**Background**

Members of a model flying club want a radio-controlled tricopter: a small aircraft that hovers on three electric rotors, for flying from a mown field. One member will build them for the others, about ten a year. They will be knocked about by pilots who are still learning to hover, and repaired with hand tools.

**Goals**

- Hover and fly for 9 minutes on one charge, drawing about 110 W.
- Give 7 N of thrust from each rotor at full throttle, at no more than 8,000 rpm.
- Turn the nose either way and hold a heading in hover.
- Answer calmly; steadiness matters more than agility.
- Survive a level drop of 150 mm onto hard ground.
- Let a propeller strike grass without bending its motor's shaft.
- Allow a damaged front arm to be changed at the field within 30 minutes.

**Constraints**

- Ready-to-fly mass: 900 g at most.
- Everything, turning propellers included, fits in a circle 1.1 m across.
- Power comes from the club's 11.1 V, 2.2 Ah packs, 104 x 34 x 24 mm, with T plugs. A used pack may swell by 1.5 mm.
- Control is by a four-channel 2.4 GHz radio with ordinary servo plugs.
- It flies in dry weather only.
- It is a cheap product, and ten a year will not repay tooling.
- The builder has a home workshop with small machine tools, a soldering bench and hand tools. Hobby shops, metal and plastics stockists, and jobbing firms for machining, casting, moulding, printing, cutting and surface treatment take small orders.

The designer's answer:

**What hovering asks**

1. **Thrust and speed.** I plan on 800 g. Hover takes 0.8 × 9.81 / 3 = 2.6 N a rotor, so 7 N leaves 2.7 times the weight. Thrust follows speed squared: 8,000 × √(2.6/7) = 4,900 rpm in hover.

2. **Propeller and motor.** I choose 9 x 4.7 inch glass-filled propellers. At equal speed thrust goes with diameter to the fourth power, so an 8 inch one of the same shape gives 7 × (8/9)⁴ = 4.4 N and fails. Full thrust takes about 0.107 N m. A motor of 1,000 rpm/V gives 0.00955 N m/A, so that is 11 A, or 12 A with its idle current. An 18 A speed controller covers it. The flight controller stops at 92% throttle to hold 8,000 rpm.

3. **Grass strikes.** A collet and nut would pass the blow to the 3 mm shaft. Instead the propeller sits on a 2 mm high cone, held by two rubber rings, each with an estimated 34 N against 7 N of thrust. A struck blade tips off.

**Three long arms**

4. **Layout.** Arms 120° apart share the weight equally when the mass centre is in the middle. The front motors stand 375 mm out, the tail motor 376.5. Arms of 250 mm would turn the aircraft up to 1.5 times as fast for the same thrust difference, which is wrong for learners.

5. **Arm section.** I allow the tube 2 mm of bend at the motor. Square 6063-T6 tube, 10 x 10 x 1, has I = (10⁴ − 8⁴)/12 = 492 mm⁴. The motor stands 277.5 mm outside the outer hub screw, and the hub screws are 32.5 mm apart, so the tube's own bend lifts it 7 × 277.5² × 310 / (3 × 69,000 × 492) = 1.6 mm. The plywood's give adds to that and has to be measured.
   - Arms at the brief's limit, 435 mm, would rise 2.9 mm.
   - A solid 10 mm wooden arm is about four times as flexible.
   - At the screw hole the stress is 7 × 277.5 / 70.7 = 27 MPa, low for this alloy.

**A hub that is also the battery bay**

6. **Two plates.** One plate with the pack slung below would need legs about 24 mm longer, and stones could still reach the pack. Two 3 mm plywood plates, 26 mm apart, shelter it and grip the arms.
   - The bay is 108 mm between its front spacers and 25.8 mm high above its sliding film.
   - The pack lies crosswise at the nose, where its 182 g offsets the tail's servo and pivot.

7. **Arm roots.** The front arm's two hub screws are 32.5 mm apart. Full thrust pushes its inner end down with 7 × 277.5 / 32.5 = 60 N, which a spacer carries to the bottom plate. The outer screw lifts the tabs with 67 N. If the plates share this in proportion to their tabs' widths, 21 and 18 mm, the top tab sees about 36 × 13 / 31.5 = 15 MPa. Plywood is weaker across its face grain, so the tabs need a proof pull. The 150 mm drop bends the arms down harder: 4 × 86 N slows 0.8 kg at 430 m/s², so a motor and propeller of 51 g pull with 22 N. Only the top tab holds the outer screw that way, and by the same sum it sees about 210 × 13 / 31.5 = 87 MPa, too much for plywood. The tail's two tabs share 22 × 318.5 / 39.5 = 177 N from motor and propeller alone, so each sees about 89 × 25 / 42 = 53 MPa, and the servo and pivot add more than half of that again. All the tabs must be thicker or wider.

**Turning the nose**

8. **Tilting the tail rotor.** Three rotors cannot cancel their torques in pairs. I let all three turn anticlockwise, so one propeller type serves as the spare. Their hover torque is 3 × 0.04 = 0.12 N m. The tail balances it at sin⁻¹(0.12 / (2.6 × 0.3765)) = 7°. Tilt is 30° each way.

9. **A separate pivot.** Swinging the rotor at the servo's 500°/s and full rotor speed gives a gyroscopic moment of about 0.26 N m on average, taking the propeller as an 8 g rod; with two blades it pulses up to 0.52 N m. With thrust, the pivot's root sees 0.83 N m. That is too much for a micro servo's own output shaft.
   - Two 4 x 8 x 3 bearings, 8 mm between centres, run on a steel spindle. The outer one carries (7 × 43 + 520) / 8 = 103 N.
   - The 4 mm journal sees 830 / 6.24 = 133 MPa at its shoulder.

10. **Servo.** The rotor's axis crosses the tilt axis, so thrust asks no holding torque. Pitching the aircraft at 2 rad/s asks about 0.06 N m on average at full rotor speed, with peaks of 0.12; the servo is rated at 0.06 and stalls at 0.18. Horn and pitch arm are both 12 mm, so tilt follows the servo one to one. The link stands nearly square to them at neutral and stays within about 30° of that.

**Coming down hard**

11. **Skids.** Two printed PA12 bows carry 5 mm aluminium tubes, 104 mm apart. A 150 mm drop brings 0.8 × 9.81 × 0.15 = 1.18 J. With an estimated 8 mm of spring at 100 N, each foot sees 86 N. The 6 x 12 mm crown then carries 86 × 34.5 / 72 = 41 MPa. It thins to 4 mm in the knees, 16.4 mm inside the feet, and there sees 86 × 16.4 / 32 = 44 MPa. So the bow bends along its length, but both figures are close to what PA12 bears, and the bow's 14 mm rake adds a twist of 86 × 14 = 1,204 N mm. If the skid tubes, which tie the feet together, take none of it, that is 1,204 / 51 = 24 MPa of shear in the 12 x 4 mm knees, which with the bending makes √(44² + 3 × 24²), about 60 MPa, over printed PA12's 48 or so. The knees need a larger section or the bow less rake, and the spring then has to be worked out again.

**Wires near blades**

12. **Routing.** Wires run outside the tubes, so an arm comes off without unsoldering. Three ties an arm hold them. The servo's lead shares the tie inboard of the tail speed controller, which keeps its slack from the propeller. The harness plug's minus lead is tied to the bottom plate, where its splice butts on the tie, and its plus lead ends at the fuse holder, which is glued down. So unplugging does not pull on the wires to the arms. With no pack in, a hook-and-loop pad parks the plug on the holder's side.

**Making ten a year**

- Plywood: laser-cut from drawings, without tooling. The bottom plate's strut holes are then countersunk, and the tail motor plate's tongue is milled to the fork's 3.5 mm.
- Arms: sawn, drilled in a jig, anodised.
- Spacers: acetal tube, sawn to length.
- Struts and skid caps: printed; a mould would never pay.
- Skid tubes: one 30° bend each.
- Motor feet, prop savers, spindle and bearing spacer: turned. The spindle's square is milled.
- Tilt grip: milled from solid, with its bearing seat masked from the anodising.
- Controller: a two-layer board, soldered at home.
- Bought: motors, propellers, speed controllers, servo, link, bearings, receiver, gyros, pack, lamp strips for the front arms, cell alarm, fuse and holder, plugs and screws.

**Assembly**

1. Put nine long screws up through the bottom plate and drop the spacers over them.
2. Build the landing gear and screw it on.
3. Fit receiver, film, fuse holder and harness.
4. Lay in the front arms. Bolt the tail arm to the top plate and close the hub. Drive the two outer front screws last, through jam nuts under the arms.
5. Fit the front motor plates, feet and motors.
6. Bed the spindle in epoxy. Add servo mount, bearings, grip, link and tail motor.
7. Tie on speed controllers and wires, then fit the controller.
8. Push the alarm on to the pack's balance plug, with the black wire on the minus pin at the end of its row. (The model still draws the red wire there, which has to be corrected.) Slide in the pack, plugs first, and close the strap. Fit propellers last, each with the smaller ring inside and the larger one outside.

To change a front arm, take out its outer hub screw and two motor-plate screws, and lower the inner hub screw by about 25 mm, which frees the arm before the head meets the skid tube. Then cut the ties and peel off the lamp strip.

**Check against the brief**

- 1.1 m circle: met, 983 mm at the tail propeller's tip.
- 900 g: not shown yet. The 800 g is a planning figure; the pieces' masses have to be added up, and the aircraft is to be weighed.
- 9 minutes: to be tested. 110 W × 0.15 h = 16.5 Wh of the pack's 24.4.
- 110 W in hover: to be tested.
- 7 N within 8,000 rpm: to be tested.
- Turning and holding a heading: 7° of the 30° is used in hover; to be tested.
- Calm response: to be tested.
- Pack: met, with 1.8 mm for swelling over 24 mm.
- Pack voltage and plug, four-channel radio: met.
- 150 mm drop: missed by the sums above in the hub's tabs, and perhaps in the struts' knees; to be tested once both are strengthened.
- Grass strike: to be tested with both rings on, as they hold the propeller with 2 × 34 = 68 N and load the shaft more before it tips off.
- Arm change in 30 minutes: to be tested.
- Dry weather: met; nothing is sealed.
- Ten a year without tooling: met, apart from simple drilling jigs.
- Cheap: not costed.

Four weak spots could hurt someone, so each gets a remedy:
- The transmitter's timer can't tell a full pack from a half charged one, which could drop the aircraft early. So a cell-voltage alarm sits on the balance plug, behind the pack, and sounds at 3.5 V a cell.
- A crash can short the motor supply, which has to carry 3 × 12 = 36 A. So the plus lead runs through a 40 A blade fuse, in a holder glued to the bottom plate beside the tail arm.
- Pulling the T plug is the only hard stop, with a hand near the propellers. So the flight controller starts the motors only after an arming stick command, and stops them on a second one or when the signal is lost.
- The rubber rings crack with age and must be renewed. A single one that snaps throws its propeller, so each propeller has two. Side by side they take 3.6 mm of the prop saver screws; 6 mm screws would leave them 3 mm, and the 8 mm ones leave 5. Either ring must hold the propeller alone at full thrust and torque.

Next:
1. Try the stop with the propellers off.
2. Run a rotor with one ring cut, behind a screen, before the grass strike test.
3. Find out whether the pilot hears the alarm over the rotors.

design.py (build123d, millimetres) builds the pieces and their assembly, and ends with product, the parts list, where each made piece names the folder of its shop programs. Its other words: bodies: what moves as one, the first standing still; joins: how the copies of a body hold; joints: a tree, each at 0 in the pose drawn; flexible: thin and springy; loops: pins that close a linkage; cables: drawn only; order: each copy with the way it comes from, and how far; show: about six seconds of the product at work; in_place: wound, tied or threaded where it sits; yearly: how many are made in a year; spec: the ratings, loads, sizes and flows of such a product; drives: what moves each axis; balances: it walks, flies, swims or balances. Part 1 of 2:

FILE: design.py
"""Homebuilt tricopter: plywood hub, three aluminium arms, a tail rotor that a servo tilts. The nose points to +x."""
from math import atan2, cos, degrees, hypot, radians, sin, sqrt, tan

from build123d import *


# Hub
PLY = 3
BELLY_Z = 40  # underside of the bottom plate
GAP = 26  # clear between the plates: the pack has 2 mm to swell
FLOOR_Z = BELLY_Z + PLY
ROOF_Z = FLOOR_Z + GAP
DECK_Z = ROOF_Z + PLY
NOSE_X, NOSE_W = 72, 99
TAB_ROOT, TAB_TIP, TAB_W = 84.5, 103.5, 21  # front tabs, along their arms
LOWER_TAB_W = 18  # the bottom plate's are cut back along their front edge
TAIL_TAB_ROOT, TAIL_TAB_TIP, TAIL_TAB_W = 72.5, 107, 28
OUTER_SCREW, FRONT_INNER_SCREW, TAIL_INNER_SCREW = 97.5, 65, 58  # along the arms
POSTS = [(x, side * y) for x, y in ((54.5, 57.5), (-1, 43), (-50.5, 19)) for side in (1, -1)]  # the front pair stands 2 mm off the pack's ends
SPACER_D = 7
HUB_SCREW_L = 40  # from below, with hexagon heads that a spanner holds between the skids
M3_CLEAR, M2_CLEAR = 3.4, 2.4
SLOT_X, SLOT_L, SLOT_W = 37.25, 23, 2.5  # for the battery strap
LEAD_HOLE, LEAD_HOLE_D = (-21, 24), 11  # the receiver's plugs pass through here
EDGE_ANGLE = 31  # of the hub's long sides

# Arms: square tube 10 x 10 x 1
TUBE, TUBE_WALL, TUBE_EDGE = 10, 1, 0.3
LEFT, RIGHT, TAIL = 60, -60, 180
ARM_Z = ROOF_Z - TUBE / 2
UNDER_ARM_Z = ROOF_Z - TUBE
ARM_ROOT, ARM_TIP = 51, 360  # the tip stays 2.5 clear of the motor's bell
TAIL_ROOT, TAIL_TIP = 49, 329
FRONT_MOTOR_R, TAIL_MOTOR_R = 375, 376.5
MOUNT_SCREWS = (348, 355.5)

# Landing gear
TRACK, SKID_Z = 104, 4
SKID_D, SKID_WALL = 5, 0.8
SKID_HEEL_X, SKID_RUN, SKID_BEND, SKID_BEND_R, SKID_TOE = -74, 150, 30, 30, 11
CAP_D, CAP_L, CAP_PLUG, CAP_PLAY = 5.6, 4, 6, 0.3
STRUT_X = (-51, 45)
SOCKET_D, SOCKET_L, SOCKET_PLAY = 2 * SKID_Z, 19, 0.2
STRUT_RAKE = 14  # the top stands this far ahead of the sockets
STRUT_FOOT_W, STRUT_TOP_W, STRUT_T = 8, 12, 4
STRUT_KNEE_Y, STRUT_KNEE_R = 43, 14
STRUT_PAD_Y, STRUT_PAD_D, STRUT_PAD_H = 13, 9, 1.8  # the strap passes between the pads
STRUT_CROWN_T, STRUT_TAPER_Y = 6, 38  # the crown thins toward the knees and springs evenly: 100 N a foot, a landing at 2 m/s
CSK_D, CSK_HEAD_D = 7.2, 6.72  # the heads lie below the battery's floor

# Motor plates and feet
MOUNT_PLY = 4
MOUNT_ROOT, MOUNT_ROOT_W, MOUNT_D, MOUNT_HOLE_D = 344, 22, 27, 7
FOOT_D, FOOT_FLANGE, FOOT_H, FOOT_COLLAR_D, FOOT_PCD = 25, 2, 7, 14, 19
FOOT_SET_Z = 4.6
EDGE = 0.3  # lead-in chamfers

# Outrunner 2012, z = 0 on its foot
BELL_D, BELL_WALL, BELL_Z, BELL_TOP, BELL_CAP = 25, 1, 2.5, 19.5, 2
SPIGOT_D, SPIGOT_L = 8, 5.5
SHAFT_D, SHAFT_PLAY = 3, 0.02
STATOR_D, STACK_Z, STACK_H, YOKE_D, TEETH = 20, 5, 12, 10.6, 12
TOOTH_W, COIL_T = 1.4, 0.8  # 13 turns a tooth, in delta
MAGNETS, AIR_GAP = 14, 0.3  # N35SH
MOTOR_BEARING = (3, 6, 2.5)  # MR63ZZ
MOTOR_BEARING_Z = (-SPIGOT_L, 16)
SLEEVE_R, SLEEVE_Z = 17, 0.5
FRONT_LEAD_ANGLE, TAIL_LEAD_ANGLE = 227, 205

# Prop saver and propeller 9 x 4.7, z = 0 on the propeller's seat
THRUST = 7  # newtons at 8,000 rpm, for 0.107 N m
SEAT_Z = 32.5  # above the motor's foot
SAVER_D, SAVER_H = 9, 6
SAVER_SPIGOT_D, SAVER_SPIGOT_TOP_D, SAVER_SPIGOT_H = 5.4, 4.2, 2  # a short cone, from which a struck propeller tips off
SHAFT_TOP = SEAT_Z + SAVER_SPIGOT_H  # flush with the cone
SAVER_SCREW_L = 8  # leaves 5 mm for the two rings
HUB_D, HUB_H, HUB_BORE, HUB_BORE_H = 11, 9.5, 5.5, 4
RING_CORD = 1.8  # as stretched to 1.8 times its length, where it holds with about 34 N
SECOND_RING = (1.32, 1.07)  # its spread and rise against the first ring's, outside which it runs
BLADE = [  # radius, trailing edge, leading edge, twist, thickness, height of the chord's middle
    (3, -3.4, 3.6, 18, 3.2, 2.6), (9, -2.8, 7.5, 24, 2.9, 3.2), (17, -2, 11.5, 29, 2.4, 4.2), (30, -4, 15, 28, 2, 4.8),
    (45, -8.5, 16.5, 22, 1.8, 4.8), (62, -12, 16, 17, 1.6, 4.8), (79, -12, 14, 13.5, 1.4, 4.8), (95, -10.5, 10.5, 11.5, 1.2, 4.8),
    (107, -8, 6.5, 10, 1, 4.8), (113, -6, 3, 9.5, 0.9, 4.8), (115, -4, 0, 9.5, 0.7, 4.8)]
BLADE_HEADING = {LEFT: 82, RIGHT: 65, TAIL: 100}

# Tail pivot, along the tail arm
TILT, TILT_RANGE = 5, 30
HOVER_TILT = -7  # to the right, against the torque of three anticlockwise rotors
PIVOT_BORE, PIVOT_D, PIVOT_W, PIVOT_SPAN = 4, 8, 3, 5  # two MR84ZZ and their spacer
PIVOT_SEAT_D = PIVOT_D + 0.02  # bored, with room for retaining compound
PIVOT_INNER_D, PIVOT_SPACER_D, PIVOT_SPACER_BORE = 5.2, 5.2, 4.1
SPINDLE_SQUARE, SPINDLE_L, SPINDLE_FLANGE = 7.8, 28, 1  # the square end is bedded in the tube with epoxy
SPINDLE_PLAY, SPINDLE_TAP, SPINDLE_SCREW_D, SPINDLE_CORE_D = 0.01, 6.5, 2.5, 2.05
CROSS_SCREW_R = 306
GRIP_R = TAIL_TIP + 1.5
GRIP_D, GRIP_FLATS, GRIP_L = 12.5, 11, 33
GRIP_MOUTH, GRIP_RECESS_D, GRIP_RECESS = 1.5, 6.8, 3  # ahead of the bearings, and behind them for the spindle's screw
SEAT_END = GRIP_MOUTH + 2 * PIVOT_W + PIVOT_SPAN
KEEPER_Z = SEAT_END - PIVOT_W - 1.1  # a screw's tip shuts the rear bearing in against the seat's floor
FORK_Z, FORK_W, FORK_BOLT_Z, FORK_BOLT_D = 18.5, 3.5, 26.5, 3.2  # the plate's tongue is milled to the fork's width; the bolt takes 0.6 N m
GRIP_LEAD_IN = 0.5  # at the fork's and the seat's mouth
CRANK, CRANK_ANGLE, CRANK_T, CRANK_END_D = 12, 20, 3.5, 6  # pitch arm and servo horn are equally long
TONGUE_W, TONGUE_L = 14, GRIP_L - FORK_Z + 0.5

# Micro servo, z = 0 under its ears, and its plywood mount
SERVO_L, SERVO_W, SERVO_UP, SERVO_DOWN = 22.8, 12.2, 6.8, 17
SERVO_EARS, SERVO_EAR_T, SERVO_PITCH, SERVO_HOLE_D, SERVO_OFFSET = 32.3, 2.5, 27.8, 2.2, 5.3
SERVO_COLLAR_D, SERVO_COLLAR_TOP, SPLINE_D, SPLINE_TOP = 11.6, 10.8, 4.8, 13.8
SERVO_R = 319
SERVO_Z = DECK_Z + SERVO_W / 2
HORN_TOP, HORN_T = GRIP_R + CRANK_T - SERVO_R, 1.6
BALL_D, BALL_Z, BALL_L, LINK_T, LINK_EYE_D = 4.8, 2.7, 4.4, 2.4, 7
LINK_L = hypot(SERVO_OFFSET, SERVO_Z - ARM_Z)
BULKHEAD_W, BULKHEAD_LOW, BULKHEAD_HIGH = 36, -5, 20  # heights from the arm's axis
SHELF_L, SHELF_W = 14, 22
CHEEK_L, CHEEK_LOW = 15.5, -8.5
TENON_W, TENON_PLAY = 6, 0.2

# Battery and strap
PACK_L, PACK_W, PACK_H, PACK_SKIN, PACK_END = 104, 34, 23.8, 0.3, 4
MAT_L, MAT_W, MAT_T = 94, 30, 0.2  # film over the strut screws, on which the pack slides
PACK_X = SLOT_X + SLOT_W / 2 + PACK_W / 2
HOOK_L, HOOK_W, HOOK_T = 95, 17, 2
STRAP_W, STRAP_T, STRAP_HEAD_X, STRAP_HEAD_L, STRAP_HEAD_W = 15, 1, 51, 22, 29

# Controller, turned 45 degrees on its pad
BOARD, BOARD_T, BOARD_X, BOARD_ANGLE = 48, 1.6, -2, 45
BOARD_HOLES, BOARD_HOLE_D = 41, 2.2
PAD_T, PAD_RIM = 5, 6  # the window takes the parts under the board
PIN_PITCH = 2.54
OUTPUT_PADS = [[(-21 + k * PIN_PITCH, v) for k in range(3)] for v in (12.5, 9, 5.5, 2)]  # tail servo, left, right and tail motor: minus, plus, signal
INPUT_PADS = [[(u, 21.5 - k * PIN_PITCH) for k in range(4)] for u in (7.5, 14)]  # minus, plus and two channels each
GYRO_L, GYRO_W, GYRO_T, GYRO_CAN = 14, 10, 1, (12, 7, 3.5)
FLAT_GYROS = [((13.5, -14), 45), ((-14.5, -13.5), -45)]  # pitch and roll
UPRIGHT_GYRO = (-1.5, -18.5)  # yaw
GYRO_PADS = [[(6.5 + k * 1.8, -9.5 + k * 1.8) for k in range(3)], [(-10.1 + k * 1.8, -5.9 - k * 1.8) for k in range(3)], [(-3.5 + k * PIN_PITCH, -11) for k in range(3)]]
RECEIVER, RECEIVER_AT = (19, 26, 12), (-9, 19)  # its pins face the hub's left edge
CHANNELS, RC_PIN_D, RC_PIN_L, RC_PIN_Z = 4, 0.64, 6, 5.5  # servo header: minus, plus and signal one above the other for each channel
RC_PLUG, RC_PLUG_IN, RC_KEY = (2.5, 14, 7.9), 7, (0.8, 1)  # servo plug, type J, with its key on the signal side
RC_PLAY = 0.2

# Speed controllers, wires and ties
ESC_R, ESC_L, ESC_W, ESC_H, ESC_SKIN = 213, 50, 22, 8, 0.4
ESC_CAP_D, ESC_CAP_L, ESC_CAP_X = 7, 15, 6.5
PACK_WIRE_D, WIRE_D, MOTOR_WIRE_D, CORE_D = 3.2, 2.6, 2, 1.1  # 14, 16, 18 and 26 AWG
WIRE_Z = ESC_SKIN + WIRE_D / 2  # above the arm
LEAD_L, LEAD_IN, LEAD_SPREAD, LEAD_TIED = 20, 4, 7, 3.2
TIE_W, TIE_T = 2.5, 0.8
ROOT_TIE_R = {LEFT: 115, RIGHT: 122, TAIL: 110}
ESC_TIES_R = (ESC_R - 11, ESC_R + ESC_L + 11)
WIRE_SIDE = {LEFT: 1, RIGHT: -1, TAIL: 1}
PLUG_L, PLUG_W, PLUG_T = 29, 9, 4
T_PLUG, T_SLEEVE_L, T_POLE = (13, 13, 8), 10, 3
T_GROOVE_W, T_GROOVE_DEPTH = 1.5, 0.8
PHASE_PLUG_D, PHASE_PLUG_L = 3.6, 16
BALANCE_PLUG, BALANCE_PITCH, BALANCE_PIN = (7.5, 5.7, 12.3), 2.5, 0.64  # JST XH, four pins
CELL_ALARM, ALARM_PIN_L, ALARM_DROP = (40, 11, 25), 3.5, 2.5 * BALANCE_PITCH  # the plug takes the top four of its nine pins
SPLICE_D, SPLICE_L, SPLICE_Y, HARNESS_AT = 8, 14, 4.5, (-15, -8)
FEED_L = 12  # the T plug's minus lead and the fuse holder's lead are tied to the bottom plate, and the splices butt on the tie
HARNESS_TIE_X, HARNESS_TIE_W = -(SPLICE_L + TIE_W) / 2, 2 * SPLICE_Y + PACK_WIRE_D
LAMP_FUSE_D, LAMP_FUSE_L = 3, 8
FUSE_HOLDER, FUSE_LEADS = (30, 10, 21), 14  # for a blade fuse; both leads leave by the front end
PARKING_PAD = (7, 3, 6)  # hook and loop, closed, between the holder and the harness plug
LIGHT_R, LIGHT_L, LIGHT_W = 145, 50, 8  # the thin leads under the front arms end at strips of lamps

UP = (Align.CENTER, Align.CENTER, Align.MIN)
DOWN = (Align.CENTER, Align.CENTER, Align.MAX)


def polar(angle, along, across=0):
    a = radians(angle)
    return (along * cos(a) - across * sin(a), along * sin(a) + across * cos(a))


SPACED_SCREWS = [polar(TAIL, OUTER_SCREW), polar(LEFT, FRONT_INNER_SCREW), polar(RIGHT, FRONT_INNER_SCREW)]  # a spacer under the arm makes both plates bear it
BARE_SCREWS = [polar(LEFT, OUTER_SCREW), polar(RIGHT, OUTER_SCREW)]
HUB_SCREWS = POSTS + SPACED_SCREWS + BARE_SCREWS
TAIL_SCREW = polar(TAIL, TAIL_INNER_SCREW)
TIE_HOLES = [(HARNESS_AT[0] + HARNESS_TIE_X, HARNESS_AT[1] + side * (HARNESS_TIE_W / 2 + sqrt(M3_CLEAR ** 2 - TIE_W ** 2) / 2)) for side in (1, -1)]
STRUT_SCREWS = [(x + STRUT_RAKE, side * STRUT_PAD_Y) for x in STRUT_X for side in (1, -1)]
FOOT_SCREWS = [polar(45 + 90 * k, FOOT_PCD / 2) for k in range(4)]


# ---------------------------------------------------------------- hub and arms

def hub_outline(tab_w):
    front = TAB_W / 2 - tab_w
    left = [(NOSE_X, NOSE_W / 2), polar(LEFT, TAB_ROOT, front), polar(LEFT, TAB_TIP, front), polar(LEFT, TAB_TIP, TAB_W / 2),
            polar(LEFT, TAB_ROOT, TAB_W / 2), (-TAIL_TAB_ROOT, TAIL_TAB_W / 2), (-TAIL_TAB_TIP, TAIL_TAB_W / 2)]
    with BuildSketch() as outline:
        Polygon(*left, *[(x, -y) for x, y in reversed(left)], align=None)
        with Locations(*HUB_SCREWS):
            Circle(M3_CLEAR / 2, mode=Mode.SUBTRACT)
        with Locations((SLOT_X, 0)):
            SlotOverall(SLOT_L, SLOT_W, rotation=90, mode=Mode.SUBTRACT)
    return outline.sketch


def make_top_plate():
    with BuildPart() as plate:
        extrude(hub_outline(TAB_W), amount=PLY)
        with Locations(TAIL_SCREW):
            Hole(M3_CLEAR / 2)
        with Locations(LEAD_HOLE):
            Hole(LEAD_HOLE_D / 2)
    return plate.part


def make_bottom_plate():
    with BuildPart() as plate:
        extrude(hub_outline(LOWER_TAB_W), amount=PLY)
        with Locations(*[(x, y, PLY) for x, y in STRUT_SCREWS]):
            CounterSinkHole(M3_CLEAR / 2, CSK_D / 2, counter_sink_angle=90)
        with Locations(*TIE_HOLES):
            Hole(M3_CLEAR / 2)
    return plate.part


def arm_tube(length):
    with BuildPart() as tube:
        with BuildSketch(Plane.YZ):
            RectangleRounded(TUBE, TUBE, TUBE_EDGE)
            Rectangle(TUBE - 2 * TUBE_WALL, TUBE - 2 * TUBE_WALL, mode=Mode.SUBTRACT)
        extrude(amount=length)
    return tube.part


FRONT_ARM_HOLES = [r - ARM_ROOT for r in (FRONT_INNER_SCREW, OUTER_SCREW, *MOUNT_SCREWS)]
TAIL_ARM_HOLES = [r - TAIL_ROOT for r in (TAIL_INNER_SCREW, OUTER_SCREW)]


def make_front_arm():
    with BuildPart() as arm:
        add(arm_tube(ARM_TIP - ARM_ROOT))
        with Locations(*[(x, 0) for x in FRONT_ARM_HOLES]):
            Hole(M3_CLEAR / 2)
    return arm.part


def make_tail_arm():
    with BuildPart() as arm:
        add(arm_tube(TAIL_TIP - TAIL_ROOT))
        with Locations(*[(x, 0) for x in TAIL_ARM_HOLES]):
            Hole(M3_CLEAR / 2)
        with Locations(Location((CROSS_SCREW_R - TAIL_ROOT, 0, 0), (90, 0, 0))):
            Hole(M3_CLEAR / 2)
    return arm.part


def sleeve(outside, bore, length):
    with BuildPart() as part:
        Cylinder(outside / 2, length, align=UP)
        Hole(bore / 2)
    return part.part


def make_long_spacer():
    return sleeve(SPACER_D, M3_CLEAR, GAP)


def make_short_spacer():
    return sleeve(SPACER_D, M3_CLEAR, GAP - TUBE)


# ---------------------------------------------------------------- landing gear

def make_skid_strut():
    """A raked bow with a socket at each foot; the origin lies midway between the sockets."""
    pads = BELLY_Z - SKID_Z
    top = pads - STRUT_PAD_H
    mid = top - STRUT_T / 2
    with BuildPart() as strut:
        with BuildSketch(Plane.YZ):
            with BuildLine():
                FilletPolyline((-TRACK / 2, 0), (-STRUT_KNEE_Y, mid), (STRUT_KNEE_Y, mid), (TRACK / 2, 0), radius=STRUT_KNEE_R)
                offset(amount=STRUT_T / 2)
            make_face()
            crown = [(STRUT_PAD_Y + STRUT_PAD_D / 2, top - STRUT_CROWN_T), (STRUT_TAPER_Y, top - STRUT_T), (STRUT_TAPER_Y, mid)]
            Polygon(*crown, *[(-y, z) for y, z in reversed(crown)], align=None)
        extrude(amount=2 * STRUT_RAKE, both=True)
        with BuildSketch(Plane.XZ):
            Polygon((-STRUT_FOOT_W / 2, 0), (STRUT_FOOT_W / 2, 0), (STRUT_RAKE + STRUT_TOP_W / 2, top - STRUT_CROWN_T), (STRUT_RAKE + STRUT_TOP_W / 2, pads),
                    (STRUT_RAKE - STRUT_TOP_W / 2, pads), (STRUT_RAKE - STRUT_TOP_W / 2, top - STRUT_CROWN_T), align=None)
        extrude(amount=TRACK, both=True, mode=Mode.INTERSECT)
        with Locations(*[(STRUT_RAKE, side * STRUT_PAD_Y, top) for side in (1, -1)]):
            Cylinder(STRUT_PAD_D / 2, STRUT_PAD_H, align=UP)
            Hole(M3_CLEAR / 2)
        with Locations(*[Location((0, side * TRACK / 2, 0), (0, 90, 0)) for side in (1, -1)]):
            Cylinder(SOCKET_D / 2, SOCKET_L)
            Hole((SKID_D + SOCKET_PLAY) / 2)
    return strut.part


def skid_path():
    with BuildLine(Plane.XZ) as path:
        Line((0, 0), (SKID_RUN, 0))
        bend = JernArc((SKID_RUN, 0), (1, 0), SKID_BEND_R, SKID_BEND)
        PolarLine(bend @ 1, SKID_TOE, SKID_BEND)
    return path.wire()


def make_skid_tube():
    path = skid_path()
    with BuildPart() as tube:
        with BuildSketch(Plane.YZ):
            Circle(SKID_D / 2)
            Circle(SKID_D / 2 - SKID_WALL, mode=Mode.SUBTRACT)
        sweep(path=path)
    return tube.part


def make_skid_cap():
    with BuildPart() as cap:
        Cylinder(CAP_D / 2, CAP_L, align=UP)
        fillet(cap.edges().sort_by(Axis.Z)[-1], 0.4 * CAP_D)
        Cylinder((SKID_D - CAP_PLAY) / 2 - SKID_WALL, CAP_PLUG, align=DOWN)
        chamfer(cap.edges().sort_by(Axis.Z)[0], EDGE)
    return cap.part


# ---------------------------------------------------------------- motor mounts

def motor_plate(root, root_w, screws):
    """The motor stands on the origin; the plate narrows to root_w at x = root."""
    reach = hypot(root, root_w / 2)
    touch = degrees(atan2(root_w / 2, root) - atan2(sqrt(reach ** 2 - (MOUNT_D / 2) ** 2), MOUNT_D / 2))
    with BuildPart() as plate:
        with BuildSketch():
            with BuildLine():
                Polyline(polar(touch, MOUNT_D / 2), (root, root_w / 2), (root, -root_w / 2), polar(-touch, MOUNT_D / 2))
                ThreePointArc(polar(-touch, MOUNT_D / 2), (MOUNT_D / 2, 0), polar(touch, MOUNT_D / 2))
            make_face()
        extrude(amount=MOUNT_PLY)
        Hole(MOUNT_HOLE_D / 2)  # room for the shaft's clip
        with Locations(*FOOT_SCREWS):
            Hole(M2_CLEAR / 2)
        with Locations(*[(x, 0) for x in screws]):
            Hole(M3_CLEAR / 2)
    return plate.part


def make_front_motor_plate():
    return motor_plate(MOUNT_ROOT - FRONT_MOTOR_R, MOUNT_ROOT_W, [r - FRONT_MOTOR_R for r in MOUNT_SCREWS])


TONGUE_END = GRIP_R + FORK_Z - TAIL_MOTOR_R  # butts on the fork's floor


def make_tail_motor_plate():
    with BuildPart() as plate:
        add(motor_plate(TONGUE_END, TONGUE_W, [GRIP_R + FORK_BOLT_Z - TAIL_MOTOR_R]))
        with Locations((TONGUE_END, 0, FORK_W)):
            Box(TONGUE_L, MOUNT_D, MOUNT_PLY, align=(Align.MIN, Align.CENTER, Align.MIN), mode=Mode.SUBTRACT)  # whatever the sheet's thickness, it fits the fork
    return plate.part


def make_motor_foot():
    with BuildPart() as foot:
        Cylinder(FOOT_D / 2, FOOT_FLANGE, align=UP)
        Cylinder(FOOT_COLLAR_D / 2, FOOT_H, align=UP)
        Hole(SPIGOT_D / 2)  # takes the motor's spigot
        chamfer(foot.edges().filter_by(GeomType.CIRCLE).group_by(Axis.Z)[-1], EDGE)
        with Locations(*FOOT_SCREWS):
            Hole(M2_CLEAR / 2)
        with Locations(Location((0, 0, FOOT_SET_Z), (-90, 0, 0))):
            Cylinder(3 / 2, FOOT_COLLAR_D, align=UP, mode=Mode.SUBTRACT)  # M3
    return foot.part


def make_prop_saver():
    with BuildPart() as saver:
        Cylinder(SAVER_D / 2, SAVER_H, align=DOWN)
        Cone(SAVER_SPIGOT_D / 2, SAVER_SPIGOT_TOP_D / 2, SAVER_SPIGOT_H, align=UP)  # its foot centres the propeller
        Hole(SHAFT_D / 2)
        with Locations(Location((0, 0, -SAVER_H / 2), (90, 0, 0))):
            Hole(2 / 2)  # M2 on both sides
    return saver.part


# ---------------------------------------------------------------- tail pivot and servo mount

JOURNAL_Z = GRIP_R + GRIP_MOUTH - TAIL_TIP
JOURNAL_END = JOURNAL_Z + 2 * PIVOT_W + PIVOT_SPAN - 0.5  # short of the bearing's face, so the screw clamps the inner rings
SPINDLE_NOSE = (TUBE - SPINDLE_SQUARE) / 2 + EDGE  # a cone that leads in the square's corners and flats


def make_tilt_spindle():
    """z = 0 on the tube's end."""
    with BuildPart() as spindle:
        Cylinder(TUBE / 2, SPINDLE_L, align=DOWN)
        chamfer(spindle.edges().sort_by(Axis.Z)[0], SPINDLE_NOSE)
        Box(SPINDLE_SQUARE, SPINDLE_SQUARE, SPINDLE_L, align=DOWN, mode=Mode.INTERSECT)
        Cylinder(TUBE / 2, SPINDLE_FLANGE, align=UP)
        Cylinder(PIVOT_INNER_D / 2, JOURNAL_Z, align=UP)
        Cylinder((PIVOT_BORE - SPINDLE_PLAY) / 2, JOURNAL_END, align=UP)
        chamfer(spindle.edges().sort_by(Axis.Z)[-1], EDGE)
        with Locations((0, 0, JOURNAL_END)):
            Hole(SPINDLE_SCREW_D / 2, SPINDLE_TAP)  # M2.5
            Hole(SPINDLE_CORE_D / 2, SPINDLE_TAP + 1.2)
        with Locations(Location((0, 0, CROSS_SCREW_R - TAIL_TIP), (0, 90, 0))):
            Hole(M3_CLEAR / 2)
    return spindle.part


def make_bearing_spacer():
    return sleeve(PIVOT_SPACER_D, PIVOT_SPACER_BORE, PIVOT_SPAN)


def grip_barrel():
    with BuildSketch() as barrel:
        Circle(GRIP_D / 2)
        Rectangle(2 * GRIP_D, GRIP_FLATS, mode=Mode.INTERSECT)
    return barrel.sketch


def pitch_arm():
    """The barrel with a tapered arm that is tangent to it."""
    big, small = GRIP_FLATS / 2, CRANK_END_D / 2
    touch = 90 - degrees(atan2(big - small, sqrt(CRANK ** 2 - (big - small) ** 2)))
    end = Vector(polar(CRANK_ANGLE, CRANK))
    with BuildSketch() as arm:
        add(grip_barrel())
        Polygon(polar(CRANK_ANGLE - touch, big), end + polar(CRANK_ANGLE - touch, small), end + polar(CRANK_ANGLE + touch, small), polar(CRANK_ANGLE + touch, big), align=None)
        with Locations(end):
            Circle(small)
    return arm.sketch


def make_tilt_grip():
    """The barrel slides over the bearings on the spindle; the fork's solid jaws clamp the motor plate."""
    with BuildPart() as grip:
        extrude(grip_barrel(), amount=GRIP_L)
        extrude(pitch_arm(), amount=CRANK_T)
        Cylinder(PIVOT_SEAT_D / 2, SEAT_END, align=UP, mode=Mode.SUBTRACT)  # seat of two MR84 bearings
        Cylinder(GRIP_RECESS_D / 2, SEAT_END + GRIP_RECESS, align=UP, mode=Mode.SUBTRACT)
        Cone(PIVOT_SEAT_D / 2 + GRIP_LEAD_IN, PIVOT_SEAT_D / 2, GRIP_LEAD_IN, align=UP, mode=Mode.SUBTRACT)
        with Locations(Location((0, 0, KEEPER_Z), (0, -90, 0))):
            Cylinder(2 / 2, GRIP_D, align=UP, mode=Mode.SUBTRACT)  # M2
        with Locations((0, 0, FORK_Z)):
            Box(2 * GRIP_D, FORK_W, GRIP_L, align=UP, mode=Mode.SUBTRACT)
        with BuildSketch(Plane.YZ):
            with Locations((0, GRIP_L)):
                Rectangle(*[sqrt(2) * (FORK_W / 2 + GRIP_LEAD_IN)] * 2, rotation=45)
        extrude(amount=GRIP_D, both=True, mode=Mode.SUBTRACT)
        with Locations(Location((0, 0, FORK_BOLT_Z), (90, 0, 0))):
            Hole(FORK_BOLT_D / 2)
        with Locations(polar(CRANK_ANGLE, CRANK)):
            Hole(2 / 2)  # M2
    return grip.part


def make_servo_bulkhead():
    """Straddles the tube; the origin lies on the tube's axis."""
    with BuildPart() as bulkhead:
        with BuildSketch():
            with Locations((0, BULKHEAD_LOW)):
                RectangleRounded(BULKHEAD_W, BULKHEAD_HIGH - BULKHEAD_LOW, 1, align=(Align.CENTER, Align.MIN))
            with Locations((0, TUBE / 2)):
                Rectangle(TUBE + 2 * TENON_PLAY, 2 * TUBE, align=(Align.CENTER, Align.MAX), mode=Mode.SUBTRACT)
            Rectangle(TUBE + 2 * PLY + 2 * TENON_PLAY, TENON_W + TENON_PLAY, mode=Mode.SUBTRACT)
            with Locations((0, TUBE / 2 + PLY)):
                Rectangle(SERVO_L + 0.4, 2 * SERVO_W, align=(Align.CENTER, Align.MIN), mode=Mode.SUBTRACT)
            with Locations((0, SERVO_Z - ARM_Z)):
                with GridLocations(SERVO_PITCH, 0, 2, 1):
                    Circle(SERVO_HOLE_D / 2, mode=Mode.SUBTRACT)
        extrude(amount=PLY)
    return bulkhead.part


def make_servo_cheek():
    """The origin lies on the tube's axis at the bulkhead; one tenon goes into that, one into the shelf."""
    with BuildPart() as cheek:
        with BuildSketch():
            with Locations((0, CHEEK_LOW)):
                Rectangle(CHEEK_L, TUBE / 2 - CHEEK_LOW, align=(Align.MAX, Align.MIN))
            Rectangle(PLY, TENON_W, align=(Align.MIN, Align.CENTER))
            with Locations((-SHELF_L / 2, TUBE / 2)):
                Rectangle(TENON_W, PLY, align=(Align.CENTER, Align.MIN))
            with Locations((CROSS_SCREW_R - SERVO_R + PLY, 0)):
                Circle(M3_CLEAR / 2, mode=Mode.SUBTRACT)
        extrude(amount=PLY)
    return cheek.part


def make_servo_shelf():
    with BuildPart() as shelf:
        with BuildSketch():
            Rectangle(SHELF_L, SHELF_W)
            with GridLocations(0, TUBE + PLY, 1, 2):
                Rectangle(TENON_W + TENON_PLAY, PLY + TENON_PLAY, mode=Mode.SUBTRACT)
        extrude(amount=PLY)
    return shelf.part


# ---------------------------------------------------------------- controller, pad and tape

def make_controller_board():
    with BuildPart() as board:
        Box(BOARD, BOARD, BOARD_T, align=UP)
        with GridLocations(BOARD_HOLES, BOARD_HOLES, 2, 2):
            Hole(BOARD_HOLE_D / 2)
    return board.part


def make_foam_pad():
    with BuildPart() as pad:
        with BuildSketch():
            RectangleRounded(BOARD - 1, BOARD - 1, 1)
            RectangleRounded(BOARD - 1 - 2 * PAD_RIM, BOARD - 1 - 2 * PAD_RIM, 2, mode=Mode.SUBTRACT)
        extrude(amount=PAD_T)
    return pad.part


def make_battery_mat():
    with BuildPart() as mat:
        with BuildSketch():
            RectangleRounded(MAT_W, MAT_L, 2)
        extrude(amount=MAT_T)
    return mat.part


def make_hook_strip():
    with BuildPart() as strip:
        with BuildSketch():
            RectangleRounded(HOOK_W, HOOK_L, 0.5)
        extrude(amount=HOOK_T)
    return strip.part


# ---------------------------------------------------------------- bought: motor and propeller

def make_motor_base():
    bore, outside, width = MOTOR_BEARING
    with BuildPart() as base:
        with Locations((0, 0, -SPIGOT_L)):
            Cylinder(SPIGOT_D / 2 - 0.01, SPIGOT_L + MOTOR_BEARING_Z[1] + width, align=UP)
        Cylinder(FOOT_COLLAR_D / 2, BELL_Z - 0.5, align=UP)
        Hole(outside / 2 - 0.4)
        with Locations(*[(0, 0, z) for z in MOTOR_BEARING_Z]):
            Cylinder(outside / 2, width, align=UP, mode=Mode.SUBTRACT)
    return base.part


def make_motor_bearing():
    bore, outside, width = MOTOR_BEARING
    return sleeve(outside, bore + 0.04, width)


def make_motor_stator():
    with BuildPart() as stator:
        with BuildSketch(Plane.XY.offset(STACK_Z)):
            Circle(STATOR_D / 2)
            Circle(STATOR_D / 2 - 0.8, mode=Mode.SUBTRACT)
            with PolarLocations(STATOR_D / 2, TEETH, 180 / TEETH):
                Rectangle(3, 1.4, mode=Mode.SUBTRACT)
            with PolarLocations(YOKE_D / 2 - 0.5, TEETH):
                Rectangle((STATOR_D - YOKE_D) / 2, TOOTH_W, align=(Align.MIN, Align.CENTER))
            Circle(YOKE_D / 2)
            Circle(SPIGOT_D / 2 - 0.01, mode=Mode.SUBTRACT)
        extrude(amount=STACK_H)
    return stator.part


def make_motor_windings():
    """Twelve coils and the ring of wire that links them."""
    inner, outer = YOKE_D / 2 + 0.4, STATOR_D / 2 - 1.1
    with BuildPart() as coil:
        with BuildSketch(Plane.YZ.offset(inner)):
            with Locations((0, STACK_Z + STACK_H / 2)):
                SlotOverall(STACK_H + 3.4, TOOTH_W + 2 * COIL_T, rotation=90)
                Rectangle(TOOTH_W, STACK_H, mode=Mode.SUBTRACT)
        extrude(amount=outer - inner)
    with BuildPart() as windings:
        with PolarLocations(0, TEETH):
            add(coil.part)
        with BuildSketch(Plane.XY.offset(STACK_Z - 2)):
            Circle(inner + 1)
            Circle(inner - 0.5, mode=Mode.SUBTRACT)
        extrude(amount=1.2)
    return windings.part


def make_motor_lead_sleeve():
    with BuildPart() as part:
        with BuildSketch(Plane.YZ.offset(FOOT_COLLAR_D / 2)):
            with Locations((0, SLEEVE_Z)):
                SlotOverall(3 * MOTOR_WIRE_D + 0.8, MOTOR_WIRE_D + 0.8)
        extrude(amount=SLEEVE_R - FOOT_COLLAR_D / 2)
    return part.part


def make_motor_bell():
    """The steel ring with its magnets."""
    inside = BELL_D / 2 - BELL_WALL
    with BuildPart() as bell:
        with BuildSketch(Plane.XY.offset(BELL_Z)):
            Circle(BELL_D / 2)
            Circle(inside, mode=Mode.SUBTRACT)
        extrude(amount=BELL_TOP - BELL_Z)
        with BuildSketch(Plane.XY.offset(STACK_Z)):
            with PolarLocations(STATOR_D / 2 + AIR_GAP, MAGNETS):
                Rectangle(inside - STATOR_D / 2 - AIR_GAP + 0.1, 3.7, align=(Align.MIN, Align.CENTER))
        extrude(amount=STACK_H)
    return bell.part


def make_motor_cap():
    with BuildPart() as cap:
        with Locations((0, 0, BELL_TOP)):
            Cylinder(BELL_D / 2, BELL_CAP, align=UP)
        chamfer(cap.edges().sort_by(Axis.Z)[-1], 1.2)
        with Locations((0, 0, BELL_TOP)):
            Cylinder(3.5, BELL_CAP + 3, align=UP)
            Cylinder(2.1, 0.9, align=DOWN)
        with PolarLocations(7.5, 5):
            Hole(3)  # vents
        Hole((SHAFT_D - SHAFT_PLAY) / 2)
    return cap.part


def make_motor_shaft():
    with BuildPart() as shaft:
        with Locations((0, 0, -FOOT_H)):
            Cylinder((SHAFT_D - SHAFT_PLAY) / 2, FOOT_H + SHAFT_TOP, align=UP)
        chamfer(shaft.edges().filter_by(GeomType.CIRCLE), EDGE)
        with Locations((0, 0, -SPIGOT_L - 0.1)):
            Cylinder(2.5, 0.5, align=DOWN)  # circlip
    return shaft.part


def blade_section(radius, trailing, leading, twist, thickness, height):
    """A thin cambered aerofoil; the blade lies along +x and runs toward +y."""
    chord, slope = leading - trailing, tan(radians(twist))
    camber = 0.05 * chord * min(1, radius / 30)

    def point(f, side):
        y = leading - f * chord
        half = thickness * 1.3 * sqrt(f) * (1 - f) + 0.15 * f
        return Vector(radius, y, height + (y - (leading + trailing) / 2) * slope + 4 * camber * f * (1 - f) + side * half)

    places = (0.03, 0.12, 0.3, 0.55, 0.8, 1)
    round_nose = [point(f, 1) for f in reversed(places)] + [point(0, 0)] + [point(f, -1) for f in places]
    return Wire([Edge.make_spline(round_nose, parameters=list(range(len(round_nose)))), Edge.make_line(round_nose[-1], round_nose[0])])


def make_propeller():
    blade = Solid.make_loft([blade_section(*row) for row in BLADE])
    with BuildPart() as propeller:
        Cylinder(HUB_D / 2, HUB_H, align=UP)
        fillet(propeller.edges().sort_by(Axis.Z)[-1], 0.8)
        with PolarLocations(0, 2):
            add(blade)
        Cylinder(HUB_BORE / 2, HUB_BORE_H, align=UP, mode=Mode.SUBTRACT)
        Hole(SHAFT_D / 2 + 0.1)
        with Locations((0, 0, HUB_H)):
            Hole(3.3, 1)
    return propeller.part


def make_rubber_ring(spread=1, rise=1):
    """Stretched from under one saver screw, over both blade roots, to the other."""
    half = [(0, 6.4, -4.8), (1.4, 6.4, -4.2), (2.2, 6.5, -2), (3.5, 6.5, 2), (5, 5.8, 5.4), (6.1, 1.8, 5.7), (5.8, -2.5, 3.9), (4.2, -4.8, 0.9), (2.3, -6, -2.2), (1.4, -6.3, -4.2)]
    half = [(x * spread, y * spread, (z + 4.8) * rise - 4.8) for x, y, z in half]
    path = Edge.make_spline([Vector(p) for p in half] + [Vector(-x, -y, z) for x, y, z in half], periodic=True)
    cords = {t: Face(Wire.make_circle(RING_CORD / 2, Plane(path @ t, x_dir=(path % t).cross(Vector(0, 0, 1)), z_dir=path % t))) for t in (0, 0.5)}
    strands = [Solid.sweep(cord, path.trim(t, t + 0.5), is_frenet=True) for t, cord in cords.items()]
    return Solid(Shell([strand.faces().sort_by(SortBy.AREA)[-1] for strand in strands]))


# ---------------------------------------------------------------- bought: servo, link, bearings

def make_servo_case():
    """The output's axis is z; the case's long end points to +x."""
    with BuildPart() as case:
        with BuildSketch(Plane.XY.offset(-SERVO_DOWN)):
            with Locations((SERVO_OFFSET, 0)):
                RectangleRounded(SERVO_L, SERVO_W, 0.8)
        extrude(amount=SERVO_DOWN + SERVO_UP)
        for z in (SERVO_EAR_T + 1, 4 - SERVO_DOWN):  # seams of lid and floor
            with BuildSketch(Plane.XY.offset(z)):
                with Locations((SERVO_OFFSET, 0)):
                    Rectangle(SERVO_L + 1, SERVO_W + 1)
                    RectangleRounded(SERVO_L - 0.5, SERVO_W - 0.5, 0.6, mode=Mode.SUBTRACT)
            extrude(amount=0.25, mode=Mode.SUBTRACT)
        with BuildSketch():
            with Locations((SERVO_OFFSET, 0)):
                RectangleRounded(SERVO_EARS, SERVO_W, 1)
                with GridLocations(SERVO_PITCH, 0, 2, 1):
                    Circle(SERVO_HOLE_D / 2, mode=Mode.SUBTRACT)
        extrude(amount=SERVO_EAR_T)
        Cylinder(SERVO_COLLAR_D / 2, SERVO_COLLAR_TOP, align=UP)
        with Locations((6.6, 0)):
            Cylinder(2.8, SERVO_COLLAR_TOP, align=UP)  # over the gear pin
        with Locations((0, 0, SERVO_COLLAR_TOP)):
            Hole(SPLINE_D / 2 + 0.05, 4)
    return case.part


def make_servo_output():
    with BuildPart() as output:
        with Locations((0, 0, SPLINE_TOP)):
            Cylinder(SPLINE_D / 2, SPLINE_TOP - SERVO_COLLAR_TOP + 3.9, align=DOWN)
            with PolarLocations(SPLINE_D / 2, 21):
                Box(0.5, 0.3, 2.5, align=DOWN, mode=Mode.SUBTRACT)
    return output.part


def make_servo_horn():
    with BuildPart() as horn:
        with BuildSketch(Plane.XY.offset(HORN_TOP)):
            SlotCenterPoint((CRANK / 2, 0), (CRANK, 0), 5)
        extrude(amount=-HORN_T)
        with Locations((0, 0, HORN_TOP)):
            Cylinder(3.6, HORN_TOP - SERVO_COLLAR_TOP - 0.5, align=DOWN)
            Cylinder(1.8, 1, align=UP)
        Cylinder(SPLINE_D / 2, SPLINE_TOP, align=UP, mode=Mode.SUBTRACT)
        with Locations((CRANK, 0)):
            Hole(2.1 / 2)
    return horn.part


def make_link_ball():
    with BuildPart() as ball:
        with Locations((0, 0, BALL_Z)):
            Sphere(BALL_D / 2)
        Cylinder(1.8, BALL_Z, align=UP)
        with Locations((0, 0, BALL_L)):
            Cylinder(BALL_D, BALL_D, align=UP, mode=Mode.SUBTRACT)
        Hole(2.05 / 2)
    return ball.part


def make_link():
    with BuildPart() as link:
        with BuildSketch():
            Rectangle(LINK_L, 3.4, align=(Align.MIN, Align.CENTER))
            with Locations((0, 0), (LINK_L, 0)):
                Circle(LINK_EYE_D / 2)
        extrude(amount=LINK_T / 2, both=True)
        with Locations((0, 0), (LINK_L, 0)):
            Sphere(BALL_D / 2 + 0.04, mode=Mode.SUBTRACT)
    return link.part


def make_pivot_inner_ring():
    return sleeve(PIVOT_INNER_D, PIVOT_BORE, PIVOT_W)


def make_pivot_outer_ring():
    with BuildPart() as ring:
        add(sleeve(PIVOT_D, PIVOT_INNER_D + 0.1, PIVOT_W))
        with Locations((0, 0, 0), (0, 0, PIVOT_W)):
            Cylinder(3.3, 0.6, mode=Mode.SUBTRACT)
    return ring.part


# ---------------------------------------------------------------- bought: electrics

def make_battery_sleeve():
    with BuildPart() as skin:
        Box(PACK_W, PACK_L, PACK_H)
        fillet(skin.edges(), 3)
        with BuildPart(mode=Mode.SUBTRACT) as room:
            Box(PACK_W - 2 * PACK_SKIN, PACK_L - 2 * PACK_SKIN, PACK_H - 2 * PACK_SKIN)
            fillet(room.edges(), 3 - PACK_SKIN)
        with BuildSketch(Plane.XZ):
            RectangleRounded(PACK_W - 8, PACK_H - 7, 6)
        extrude(amount=PACK_L, both=True, mode=Mode.SUBTRACT)
    return skin.part


def make_battery_cells():
    """Three pouches in series"""
    thick = (PACK_H - 2 * PACK_SKIN) / 3
    with BuildPart() as cells:
        with BuildSketch(Plane.XZ):
            with GridLocations(0, thick, 1, 3):
                RectangleRounded(PACK_W - 2 * PACK_SKIN, thick, 3)
        extrude(amount=PACK_L / 2 - PACK_SKIN - PACK_END, both=True)
    return cells.part


def make_battery_end():
    with BuildPart() as end:
        with BuildSketch(Plane.XZ.offset(PACK_L / 2 - PACK_SKIN - PACK_END)):
            RectangleRounded(PACK_W - 2 * PACK_SKIN, PACK_H - 2 * PACK_SKIN, 3.2)
        extrude(amount=PACK_END)
        fillet(end.edges().group_by(Axis.Y)[0], 2.9)
    return end.part


def make_battery_strap():
    """Closed round both plates and the pack; z = 0 under the bottom plate, x = 0 at the pack's back."""
    long, high = PACK_W + HOOK_T, DECK_Z - BELLY_Z
    head = STRAP_HEAD_X - PACK_X + PACK_W / 2
    with BuildPart() as strap:
        with BuildSketch(Plane.XZ) as loop:
            Rectangle(long, high, align=Align.MIN)
            fillet(loop.vertices().group_by(Axis.X)[-1], HOOK_T)
            inside = loop.sketch_local
            offset(amount=STRAP_T)
            add(inside, mode=Mode.SUBTRACT)
        extrude(amount=STRAP_W / 2, both=True)
        with BuildSketch(Plane.XY.offset(high + STRAP_T)) as eye:
            side = [(head, STRAP_HEAD_W / 2), (head + STRAP_HEAD_L - 7, STRAP_HEAD_W / 2), (head + STRAP_HEAD_L, STRAP_W / 2)]
            Polygon(*[(x, -y) for x, y in side], *reversed(side), align=None)
            fillet(eye.vertices().group_by(Axis.X)[0], 3)
            with Locations((head + 6, 0)):
                SlotOverall(STRAP_W + 5, 3, rotation=90, mode=Mode.SUBTRACT)
        extrude(amount=STRAP_T)
    return strap.part


ESC_BOARD_Z, ESC_BOARD_T = ESC_SKIN + WIRE_D, 1.2
ESC_CAP_Z = ESC_BOARD_Z + ESC_BOARD_T + ESC_CAP_D / 2


def esc_form(inset):
    """The shrunk sleeve: a round bulge over the capacitor, a flat over the heat plate, a taper to the phase leads."""
    skin = ESC_SKIN - inset
    stations = [(0, 5.5), (ESC_CAP_X, 6.5), (12.5, ESC_H), (ESC_L - 8, ESC_H), (ESC_L - 5, 6), (ESC_L, 5)]
    with BuildPart() as bulge:
        with Locations((ESC_CAP_X, 0, ESC_CAP_Z)):
            Cylinder(ESC_CAP_D / 2 + 0.1 + skin, ESC_CAP_L + 2 + 2 * skin, rotation=(90, 0, 0))
        fillet(bulge.edges().filter_by(GeomType.CIRCLE), 1.5 + skin)
    with BuildPart() as form:
        for x, top in stations:
            with BuildSketch(Plane.YZ.offset(x)):
                with Locations((0, inset)):
                    RectangleRounded(ESC_W - 2 * inset, top - 2 * inset, 1.6 - inset, align=(Align.CENTER, Align.MIN))
        loft(ruled=True)
        add(bulge.part)
    return form.part


def make_speed_controller_sleeve():
    with BuildPart() as skin:
        add(esc_form(0))
        add(esc_form(ESC_SKIN), mode=Mode.SUBTRACT)
    return skin.part


def make_speed_controller_board():
    with BuildPart() as board:
        with Locations((ESC_L / 2, 0, ESC_BOARD_Z)):
            Box(ESC_L - 3, ESC_W - 2, ESC_BOARD_T, align=UP)
            with Locations((-6, 3), (6, -3)):
                Box(7, 7, WIRE_D, align=DOWN)  # microcontroller and 5 V regulator
        with Locations((ESC_L / 2 + 2, 0, ESC_BOARD_Z + ESC_BOARD_T)):
            with GridLocations(8, 9, 3, 2):
                Box(6, 5, 1.8, align=UP)  # six power transistors
    return board.part


def make_speed_controller_heat_plate():
    low = ESC_BOARD_Z + ESC_BOARD_T + 1.8
    with BuildPart() as plate:
        with Locations((ESC_L / 2 + 2, 0, low)):
            Box(28, ESC_W - 4, ESC_H - ESC_SKIN - low, align=UP)
    return plate.part


def make_speed_controller_capacitor():
    with BuildPart() as capacitor:
        with Locations((ESC_CAP_X, 0, ESC_CAP_Z)):
            Cylinder(ESC_CAP_D / 2, ESC_CAP_L, rotation=(90, 0, 0))
    return capacitor.part


def make_outer_lead():
    """From its pad in to the tie; the origin lies at the sleeve's mouth, on the arm's middle line."""
    with BuildPart() as lead:
        with BuildLine() as path:
            Line((-LEAD_IN, LEAD_SPREAD), (0, LEAD_SPREAD))
            Spline((0, LEAD_SPREAD), (9.5, LEAD_TIED), tangents=((1, 0), (1, 0)))
            Line((9.5, LEAD_TIED), (LEAD_L - LEAD_IN, LEAD_TIED))
        with BuildSketch(Plane.YZ.offset(-LEAD_IN)):
            with Locations((LEAD_SPREAD, 0)):
                Circle(WIRE_D / 2)
        sweep(path=path.wire())
    return lead.part


def make_middle_lead():
    with BuildPart() as lead:
        with BuildSketch(Plane.YZ.offset(-LEAD_IN)):
            Circle(WIRE_D / 2)
        extrude(amount=LEAD_L)
    return lead.part


def make_cable_tie():
    """Round the tube and the wires on its +z face; the tube's axis is x."""
    high = TUBE + ESC_SKIN + WIRE_D
    with BuildPart() as tie:
        with BuildSketch(Plane.YZ) as loop:
            with Locations((0, -TUBE / 2)):
                Rectangle(TUBE, high, align=(Align.CENTER, Align.MIN))
            fillet(loop.vertices().group_by(Axis.Y)[-1], 1.6)
            inside = loop.sketch_local
            offset(amount=TIE_T)
            add(inside, mode=Mode.SUBTRACT)
        extrude(amount=TIE_W / 2, both=True)
        with Locations((0, TUBE / 2 + TIE_T - 0.2, TUBE / 2 - 1)):
            Box(4.5, 3.6, 4.5, align=(Align.CENTER, Align.MIN, Align.CENTER))  # head
            Box(TIE_W, 7, TIE_T, align=(Align.CENTER, Align.MIN, Align.CENTER))  # cut tail
    return tie.part


def make_feed_lead():
    """From a splice back past the tie, toward the T plug on the minus side and the fuse holder on the plus side."""
    with BuildPart() as lead:
        with BuildSketch(Plane.YZ):
            Circle(PACK_WIRE_D / 2)
        extrude(amount=-FEED_L)
    return lead.part


def make_harness_tie():
    """Over both feed leads and through the bottom plate, with its head below; z = 0 on the plate."""
    with BuildPart() as tie:
        with BuildSketch(Plane.YZ) as loop:
            with Locations((0, -PLY)):
                Rectangle(HARNESS_TIE_W, PLY + PACK_WIRE_D, align=(Align.CENTER, Align.MIN))
            fillet(loop.vertices().group_by(Axis.Y)[-1], PACK_WIRE_D / 2)
            inside = loop.sketch_local
            offset(amount=TIE_T)
            add(inside, mode=Mode.SUBTRACT)
        extrude(amount=TIE_W / 2, both=True)
        with Locations((0, 0, -PLY - TIE_T + 0.2)):
            Box(4.5, 4.5, 3.6, align=DOWN)  # head
    return tie.part


def make_inline_plug():
    """A three-pin plug in its shrouded socket, along x."""
    with BuildPart() as plug:
        Box(PLUG_L, PLUG_W - 1.2, PLUG_T - 1.4)
        Box(PLUG_L - 11, PLUG_W, PLUG_T)
        chamfer(plug.edges().filter_by(Axis.X), 0.4)
        with Locations((0, 0, PLUG_T / 2 - 0.7)):
            with GridLocations(PLUG_L - 6, PIN_PITCH, 2, 3):
                Box(2.5, 1.5, 0.8, mode=Mode.SUBTRACT)  # latches of the contacts
    return plug.part


def t_plug_body(length):
    with BuildPart() as body:
        Box(length, T_PLUG[1], T_PLUG[2], align=(Align.MIN, Align.CENTER, Align.CENTER))
        fillet(body.edges().filter_by(Axis.X), 1)
        with Locations(*[(length / 2, 0, side * T_PLUG[2] / 2) for side in (1, -1)]):
            Box(length, T_GROOVE_W, 2 * T_GROOVE_DEPTH, mode=Mode.SUBTRACT)  # a waist between the poles
    return body.part


def make_battery_socket():
    with BuildPart() as socket:
        add(t_plug_body(T_PLUG[0]))
        with Locations((T_PLUG[0], T_POLE, 0)):
            Box(16, 1.6, 4.2, mode=Mode.SUBTRACT)
        with Locations((T_PLUG[0], -T_POLE, 0)):
            Box(16, 4.2, 1.6, mode=Mode.SUBTRACT)
    return socket.part


def make_harness_plug():
    with BuildPart() as plug:
        add(t_plug_body(7))
        with Locations((7, -T_POLE, 0)):
            Box(14, 1.4, 4)  # plus
        with Locations((7, T_POLE, 0)):
            Box(14, 4, 1.4)
    return plug.part


def make_plug_sleeves():
    with BuildPart() as sleeves:
        with BuildSketch(Plane.YZ):
            with GridLocations(2 * T_POLE, 0, 2, 1):
                Circle(T_POLE + 0.1)
        extrude(amount=-T_SLEEVE_L)
    return sleeves.part


def shrunk_sleeve(d, length):
    """A joint or a small part in shrink sleeve, along x."""
    with BuildPart() as part:
        Cylinder(d / 2, length, rotation=(0, 90, 0))
        chamfer(part.edges().filter_by(GeomType.CIRCLE), d / 12)
    return part.part


def make_harness_splice():
    return shrunk_sleeve(SPLICE_D, SPLICE_L)


def make_parking_pad():
    with BuildPart() as pad:
        Box(*PARKING_PAD, align=(Align.CENTER, Align.MIN, Align.CENTER))
    return pad.part


def make_fuse_holder():
    """Stands on edge, with its front end at x = 0."""
    with BuildPart() as holder:
        Box(*FUSE_HOLDER, align=(Align.MAX, Align.CENTER, Align.MIN))
        chamfer(holder.edges().filter_by(Axis.X), 1)
    return holder.part


def make_lamp_fuse():
    return shrunk_sleeve(LAMP_FUSE_D, LAMP_FUSE_L)


def make_phase_plug():
    return shrunk_sleeve(PHASE_PLUG_D, PHASE_PLUG_L)


def make_balance_plug():
    with BuildPart() as plug:
        Box(*BALANCE_PLUG)
        with Locations(Location((BALANCE_PLUG[0] / 2, 0, 0), (0, 90, 0))):
            with GridLocations(BALANCE_PITCH, 0, 4, 1):
                Box(BALANCE_PIN - 0.04, BALANCE_PIN - 0.04, BALANCE_PLUG[0], mode=Mode.SUBTRACT)
    return plug.part

def make_cell_alarm():
    """x = 0 on the balance plug's face; only the four pins in use are drawn."""
    with BuildPart() as alarm:
        with Locations((0, 0, -ALARM_DROP)):
            Box(*CELL_ALARM, align=(Align.MIN, Align.CENTER, Align.CENTER))
        with Locations(*[(0, 0, (n - 1.5) * BALANCE_PITCH) for n in range(4)]):
            Box(2 * ALARM_PIN_L, BALANCE_PIN, BALANCE_PIN)
    return alarm.part


def make_receiver():
    """The header lies in a pocket in the +y end, with a slot above each channel for its plug's key."""
    end = Plane.XZ.offset(-RECEIVER[1] / 2)
    with BuildPart() as case:
        Box(*RECEIVER, align=UP)
        fillet(case.edges().filter_by(Axis.Z), 1.5)
        with BuildSketch(end):
            with Locations((0, RC_PIN_Z)):
                Rectangle(CHANNELS * PIN_PITCH + RC_PLAY, RC_PLUG[2] + RC_PLAY)
            with Locations((0, RC_PIN_Z + RC_PLUG[2] / 2)):
                with GridLocations(PIN_PITCH, 0, CHANNELS, 1):
                    Rectangle(RC_KEY[0] + RC_PLAY, 2 * RC_KEY[1] + RC_PLAY)
        extrude(amount=RC_PLUG_IN, mode=Mode.SUBTRACT)
        with BuildSketch(end.offset(RC_PLUG_IN)):
            with Locations((0, RC_PIN_Z)):
                with GridLocations(PIN_PITCH, PIN_PITCH, CHANNELS, 3):
                    Circle(RC_PIN_D / 2)
        extrude(amount=-RC_PIN_L)
    return case.part


def make_receiver_plug():
    """Its nose lies at y = 0, and its wires leave toward +y."""
    with BuildPart() as plug:
        with BuildSketch(Plane.XZ):
            Rectangle(RC_PLUG[0], RC_PLUG[2])
            with Locations((0, RC_PLUG[2] / 2)):
                Rectangle(*RC_KEY, align=(Align.CENTER, Align.MIN))
        extrude(amount=-RC_PLUG[1])
        chamfer(plug.edges().group_by(Axis.Y)[0], EDGE)
        with BuildSketch(Plane.XZ):
            with GridLocations(0, PIN_PITCH, 1, 3):
                Circle(RC_PIN_D / 2 - 0.02)
        extrude(amount=-RC_PLUG_IN, mode=Mode.SUBTRACT)
    return plug.part


def make_light_strip():
    with BuildPart() as strip:
        Box(LIGHT_L, LIGHT_W, 0.6, align=DOWN)
        with GridLocations(LIGHT_L / 3, 0, 3, 1):
            Box(3.5, 2.8, 2.2, align=DOWN)
    return strip.part


def make_gyro_can():
    with BuildPart() as can:
        Box(*GYRO_CAN, align=UP)
        chamfer(can.edges().group_by(Axis.Z)[0], 0.4)
    return can.part


def make_gyro_board():
    with BuildPart() as board:
        with Locations((0, 0, GYRO_CAN[2])):
            Box(GYRO_L, GYRO_W, GYRO_T, align=UP)
        with Locations((3, 0, GYRO_CAN[2] + GYRO_T)):
            with GridLocations(3, 2.5, 2, 3):
                Box(1.6, 0.8, 0.5, align=UP)  # the amplifier's resistors and capacitors
    return board.part


def make_gyro_amplifier():
    with BuildPart() as chip:
        with Locations((-2.5, -1, GYRO_CAN[2] + GYRO_T)):
            Box(3, 4, 1, align=UP)
    return chip.part


# ---------------------------------------------------------------- bought: fasteners

def shank(d, length):
    with BuildPart() as part:
        Cylinder(d / 2, length, align=DOWN)
        chamfer(part.edges().sort_by(Axis.Z)[0], 0.12 * d)
    return part.part


def make_pan_screw(d, length):
    across, high = {2: (4, 1.6), 2.5: (5, 2.1), 3: (5.6, 2.4)}[d]
    with BuildPart() as screw:
        Cylinder(across / 2, high, align=UP)
        fillet(screw.edges().sort_by(Axis.Z)[-1], 0.55 * high)
        with Locations((0, 0, high)):
            Box(d, 0.22 * d, high, mode=Mode.SUBTRACT)
            Box(0.22 * d, d, high, mode=Mode.SUBTRACT)
        add(shank(d, length))
    return screw.part


def hexagon(flats):
    with BuildSketch() as outline:
        RegularPolygon(flats / 2, 6, major_radius=False)
    return outline.sketch


def make_cap_screw(d, length):
    across, key = {2: (3.8, 1.5), 3: (5.5, 2.5)}[d]
    with BuildPart() as screw:
        Cylinder(across / 2, d, align=UP)
        chamfer(screw.edges().sort_by(Axis.Z)[-1], 0.08 * d)
        extrude(Pos(0, 0, d) * hexagon(key), amount=-0.55 * d, mode=Mode.SUBTRACT)
        add(shank(d, length))
    return screw.part


def make_hexagon_screw(length):
    with BuildPart() as screw:
        Cylinder(5.5 * 0.58, 2, align=UP)
        chamfer(screw.edges().filter_by(GeomType.CIRCLE), 0.35)
        extrude(hexagon(5.5), amount=2, mode=Mode.INTERSECT)
        add(shank(3, length))
    return screw.part


def make_countersunk_screw(length):
    with BuildPart() as screw:
        Cone(3 / 2, CSK_HEAD_D / 2, 1.86, align=DOWN)
        add(shank(3, length))
        extrude(hexagon(2), amount=-1.3, mode=Mode.SUBTRACT)
    return screw.part


def make_set_screw(length):
    with BuildPart() as screw:
        add(shank(3, length))
        extrude(hexagon(1.5), amount=-1.2, mode=Mode.SUBTRACT)
    return screw.part


def make_nut(d):
    flats, high = {2: (4, 1.6), 3: (5.5, 2.4)}[d]
    with BuildPart() as nut:
        Cylinder(flats * 0.58, high, align=UP)
        chamfer(nut.edges().filter_by(GeomType.CIRCLE), flats * 0.07)
        extrude(hexagon(flats), amount=high, mode=Mode.INTERSECT)
        Hole(d / 2)
    return nut.part


def make_lock_nut(d):
    collar, high = {2: (3.8, 2.2), 3: (5.2, 4)}[d]
    with BuildPart() as nut:
        Cylinder(collar / 2, high, align=UP)
        fillet(nut.edges().sort_by(Axis.Z)[-1], 0.15 * high)
        add(make_nut(d))
        Hole(d / 2)
    return nut.part


WASHER_T, SMALL_WASHER_T = 0.5, 0.3


def make_washer():
    return sleeve(7, 3.2, WASHER_T)


def make_small_washer():
    return sleeve(5, 2.2, SMALL_WASHER_T)


# ---------------------------------------------------------------- where things stand

ARMS = (LEFT, RIGHT, TAIL)
FRONT = (LEFT, RIGHT)
FLIP = Rot(180, 0, 0)
ARM = {a: Rot(0, 0, a) for a in ARMS}
AFT = Plane(origin=(0, 0, 0), x_dir=(0, 1, 0), z_dir=(1, 0, 0)).location  # z along an arm, y up
PIVOT = ARM[TAIL] * Pos(0, 0, ARM_Z)
TILTED = PIVOT * Rot(TILT, 0, 0)
GRIP = TILTED * Pos(GRIP_R, 0, 0) * AFT
SPINDLE = PIVOT * Pos(TAIL_TIP, 0, 0) * AFT
BEARINGS = [SPINDLE * Pos(0, 0, JOURNAL_Z + k * (PIVOT_W + PIVOT_SPAN)) for k in (0, 1)]
BEARING_END = BEARINGS[1] * Pos(0, 0, PIVOT_W)
CROSS = [PIVOT * Pos(CROSS_SCREW_R, 0, 0) * Rot(turn, 0, 0) * Pos(0, 0, TUBE / 2 + PLY) for turn in (-90, 90)]  # outer faces of the cheeks
FORK = [TILTED * Pos(GRIP_R + FORK_BOLT_Z, 0, 0) * Rot(turn, 0, 0) * Pos(0, 0, GRIP_FLATS / 2) for turn in (0, 180)]
KEEPER = GRIP * Pos(-GRIP_D / 2, 0, KEEPER_Z) * Rot(0, -90, 0)
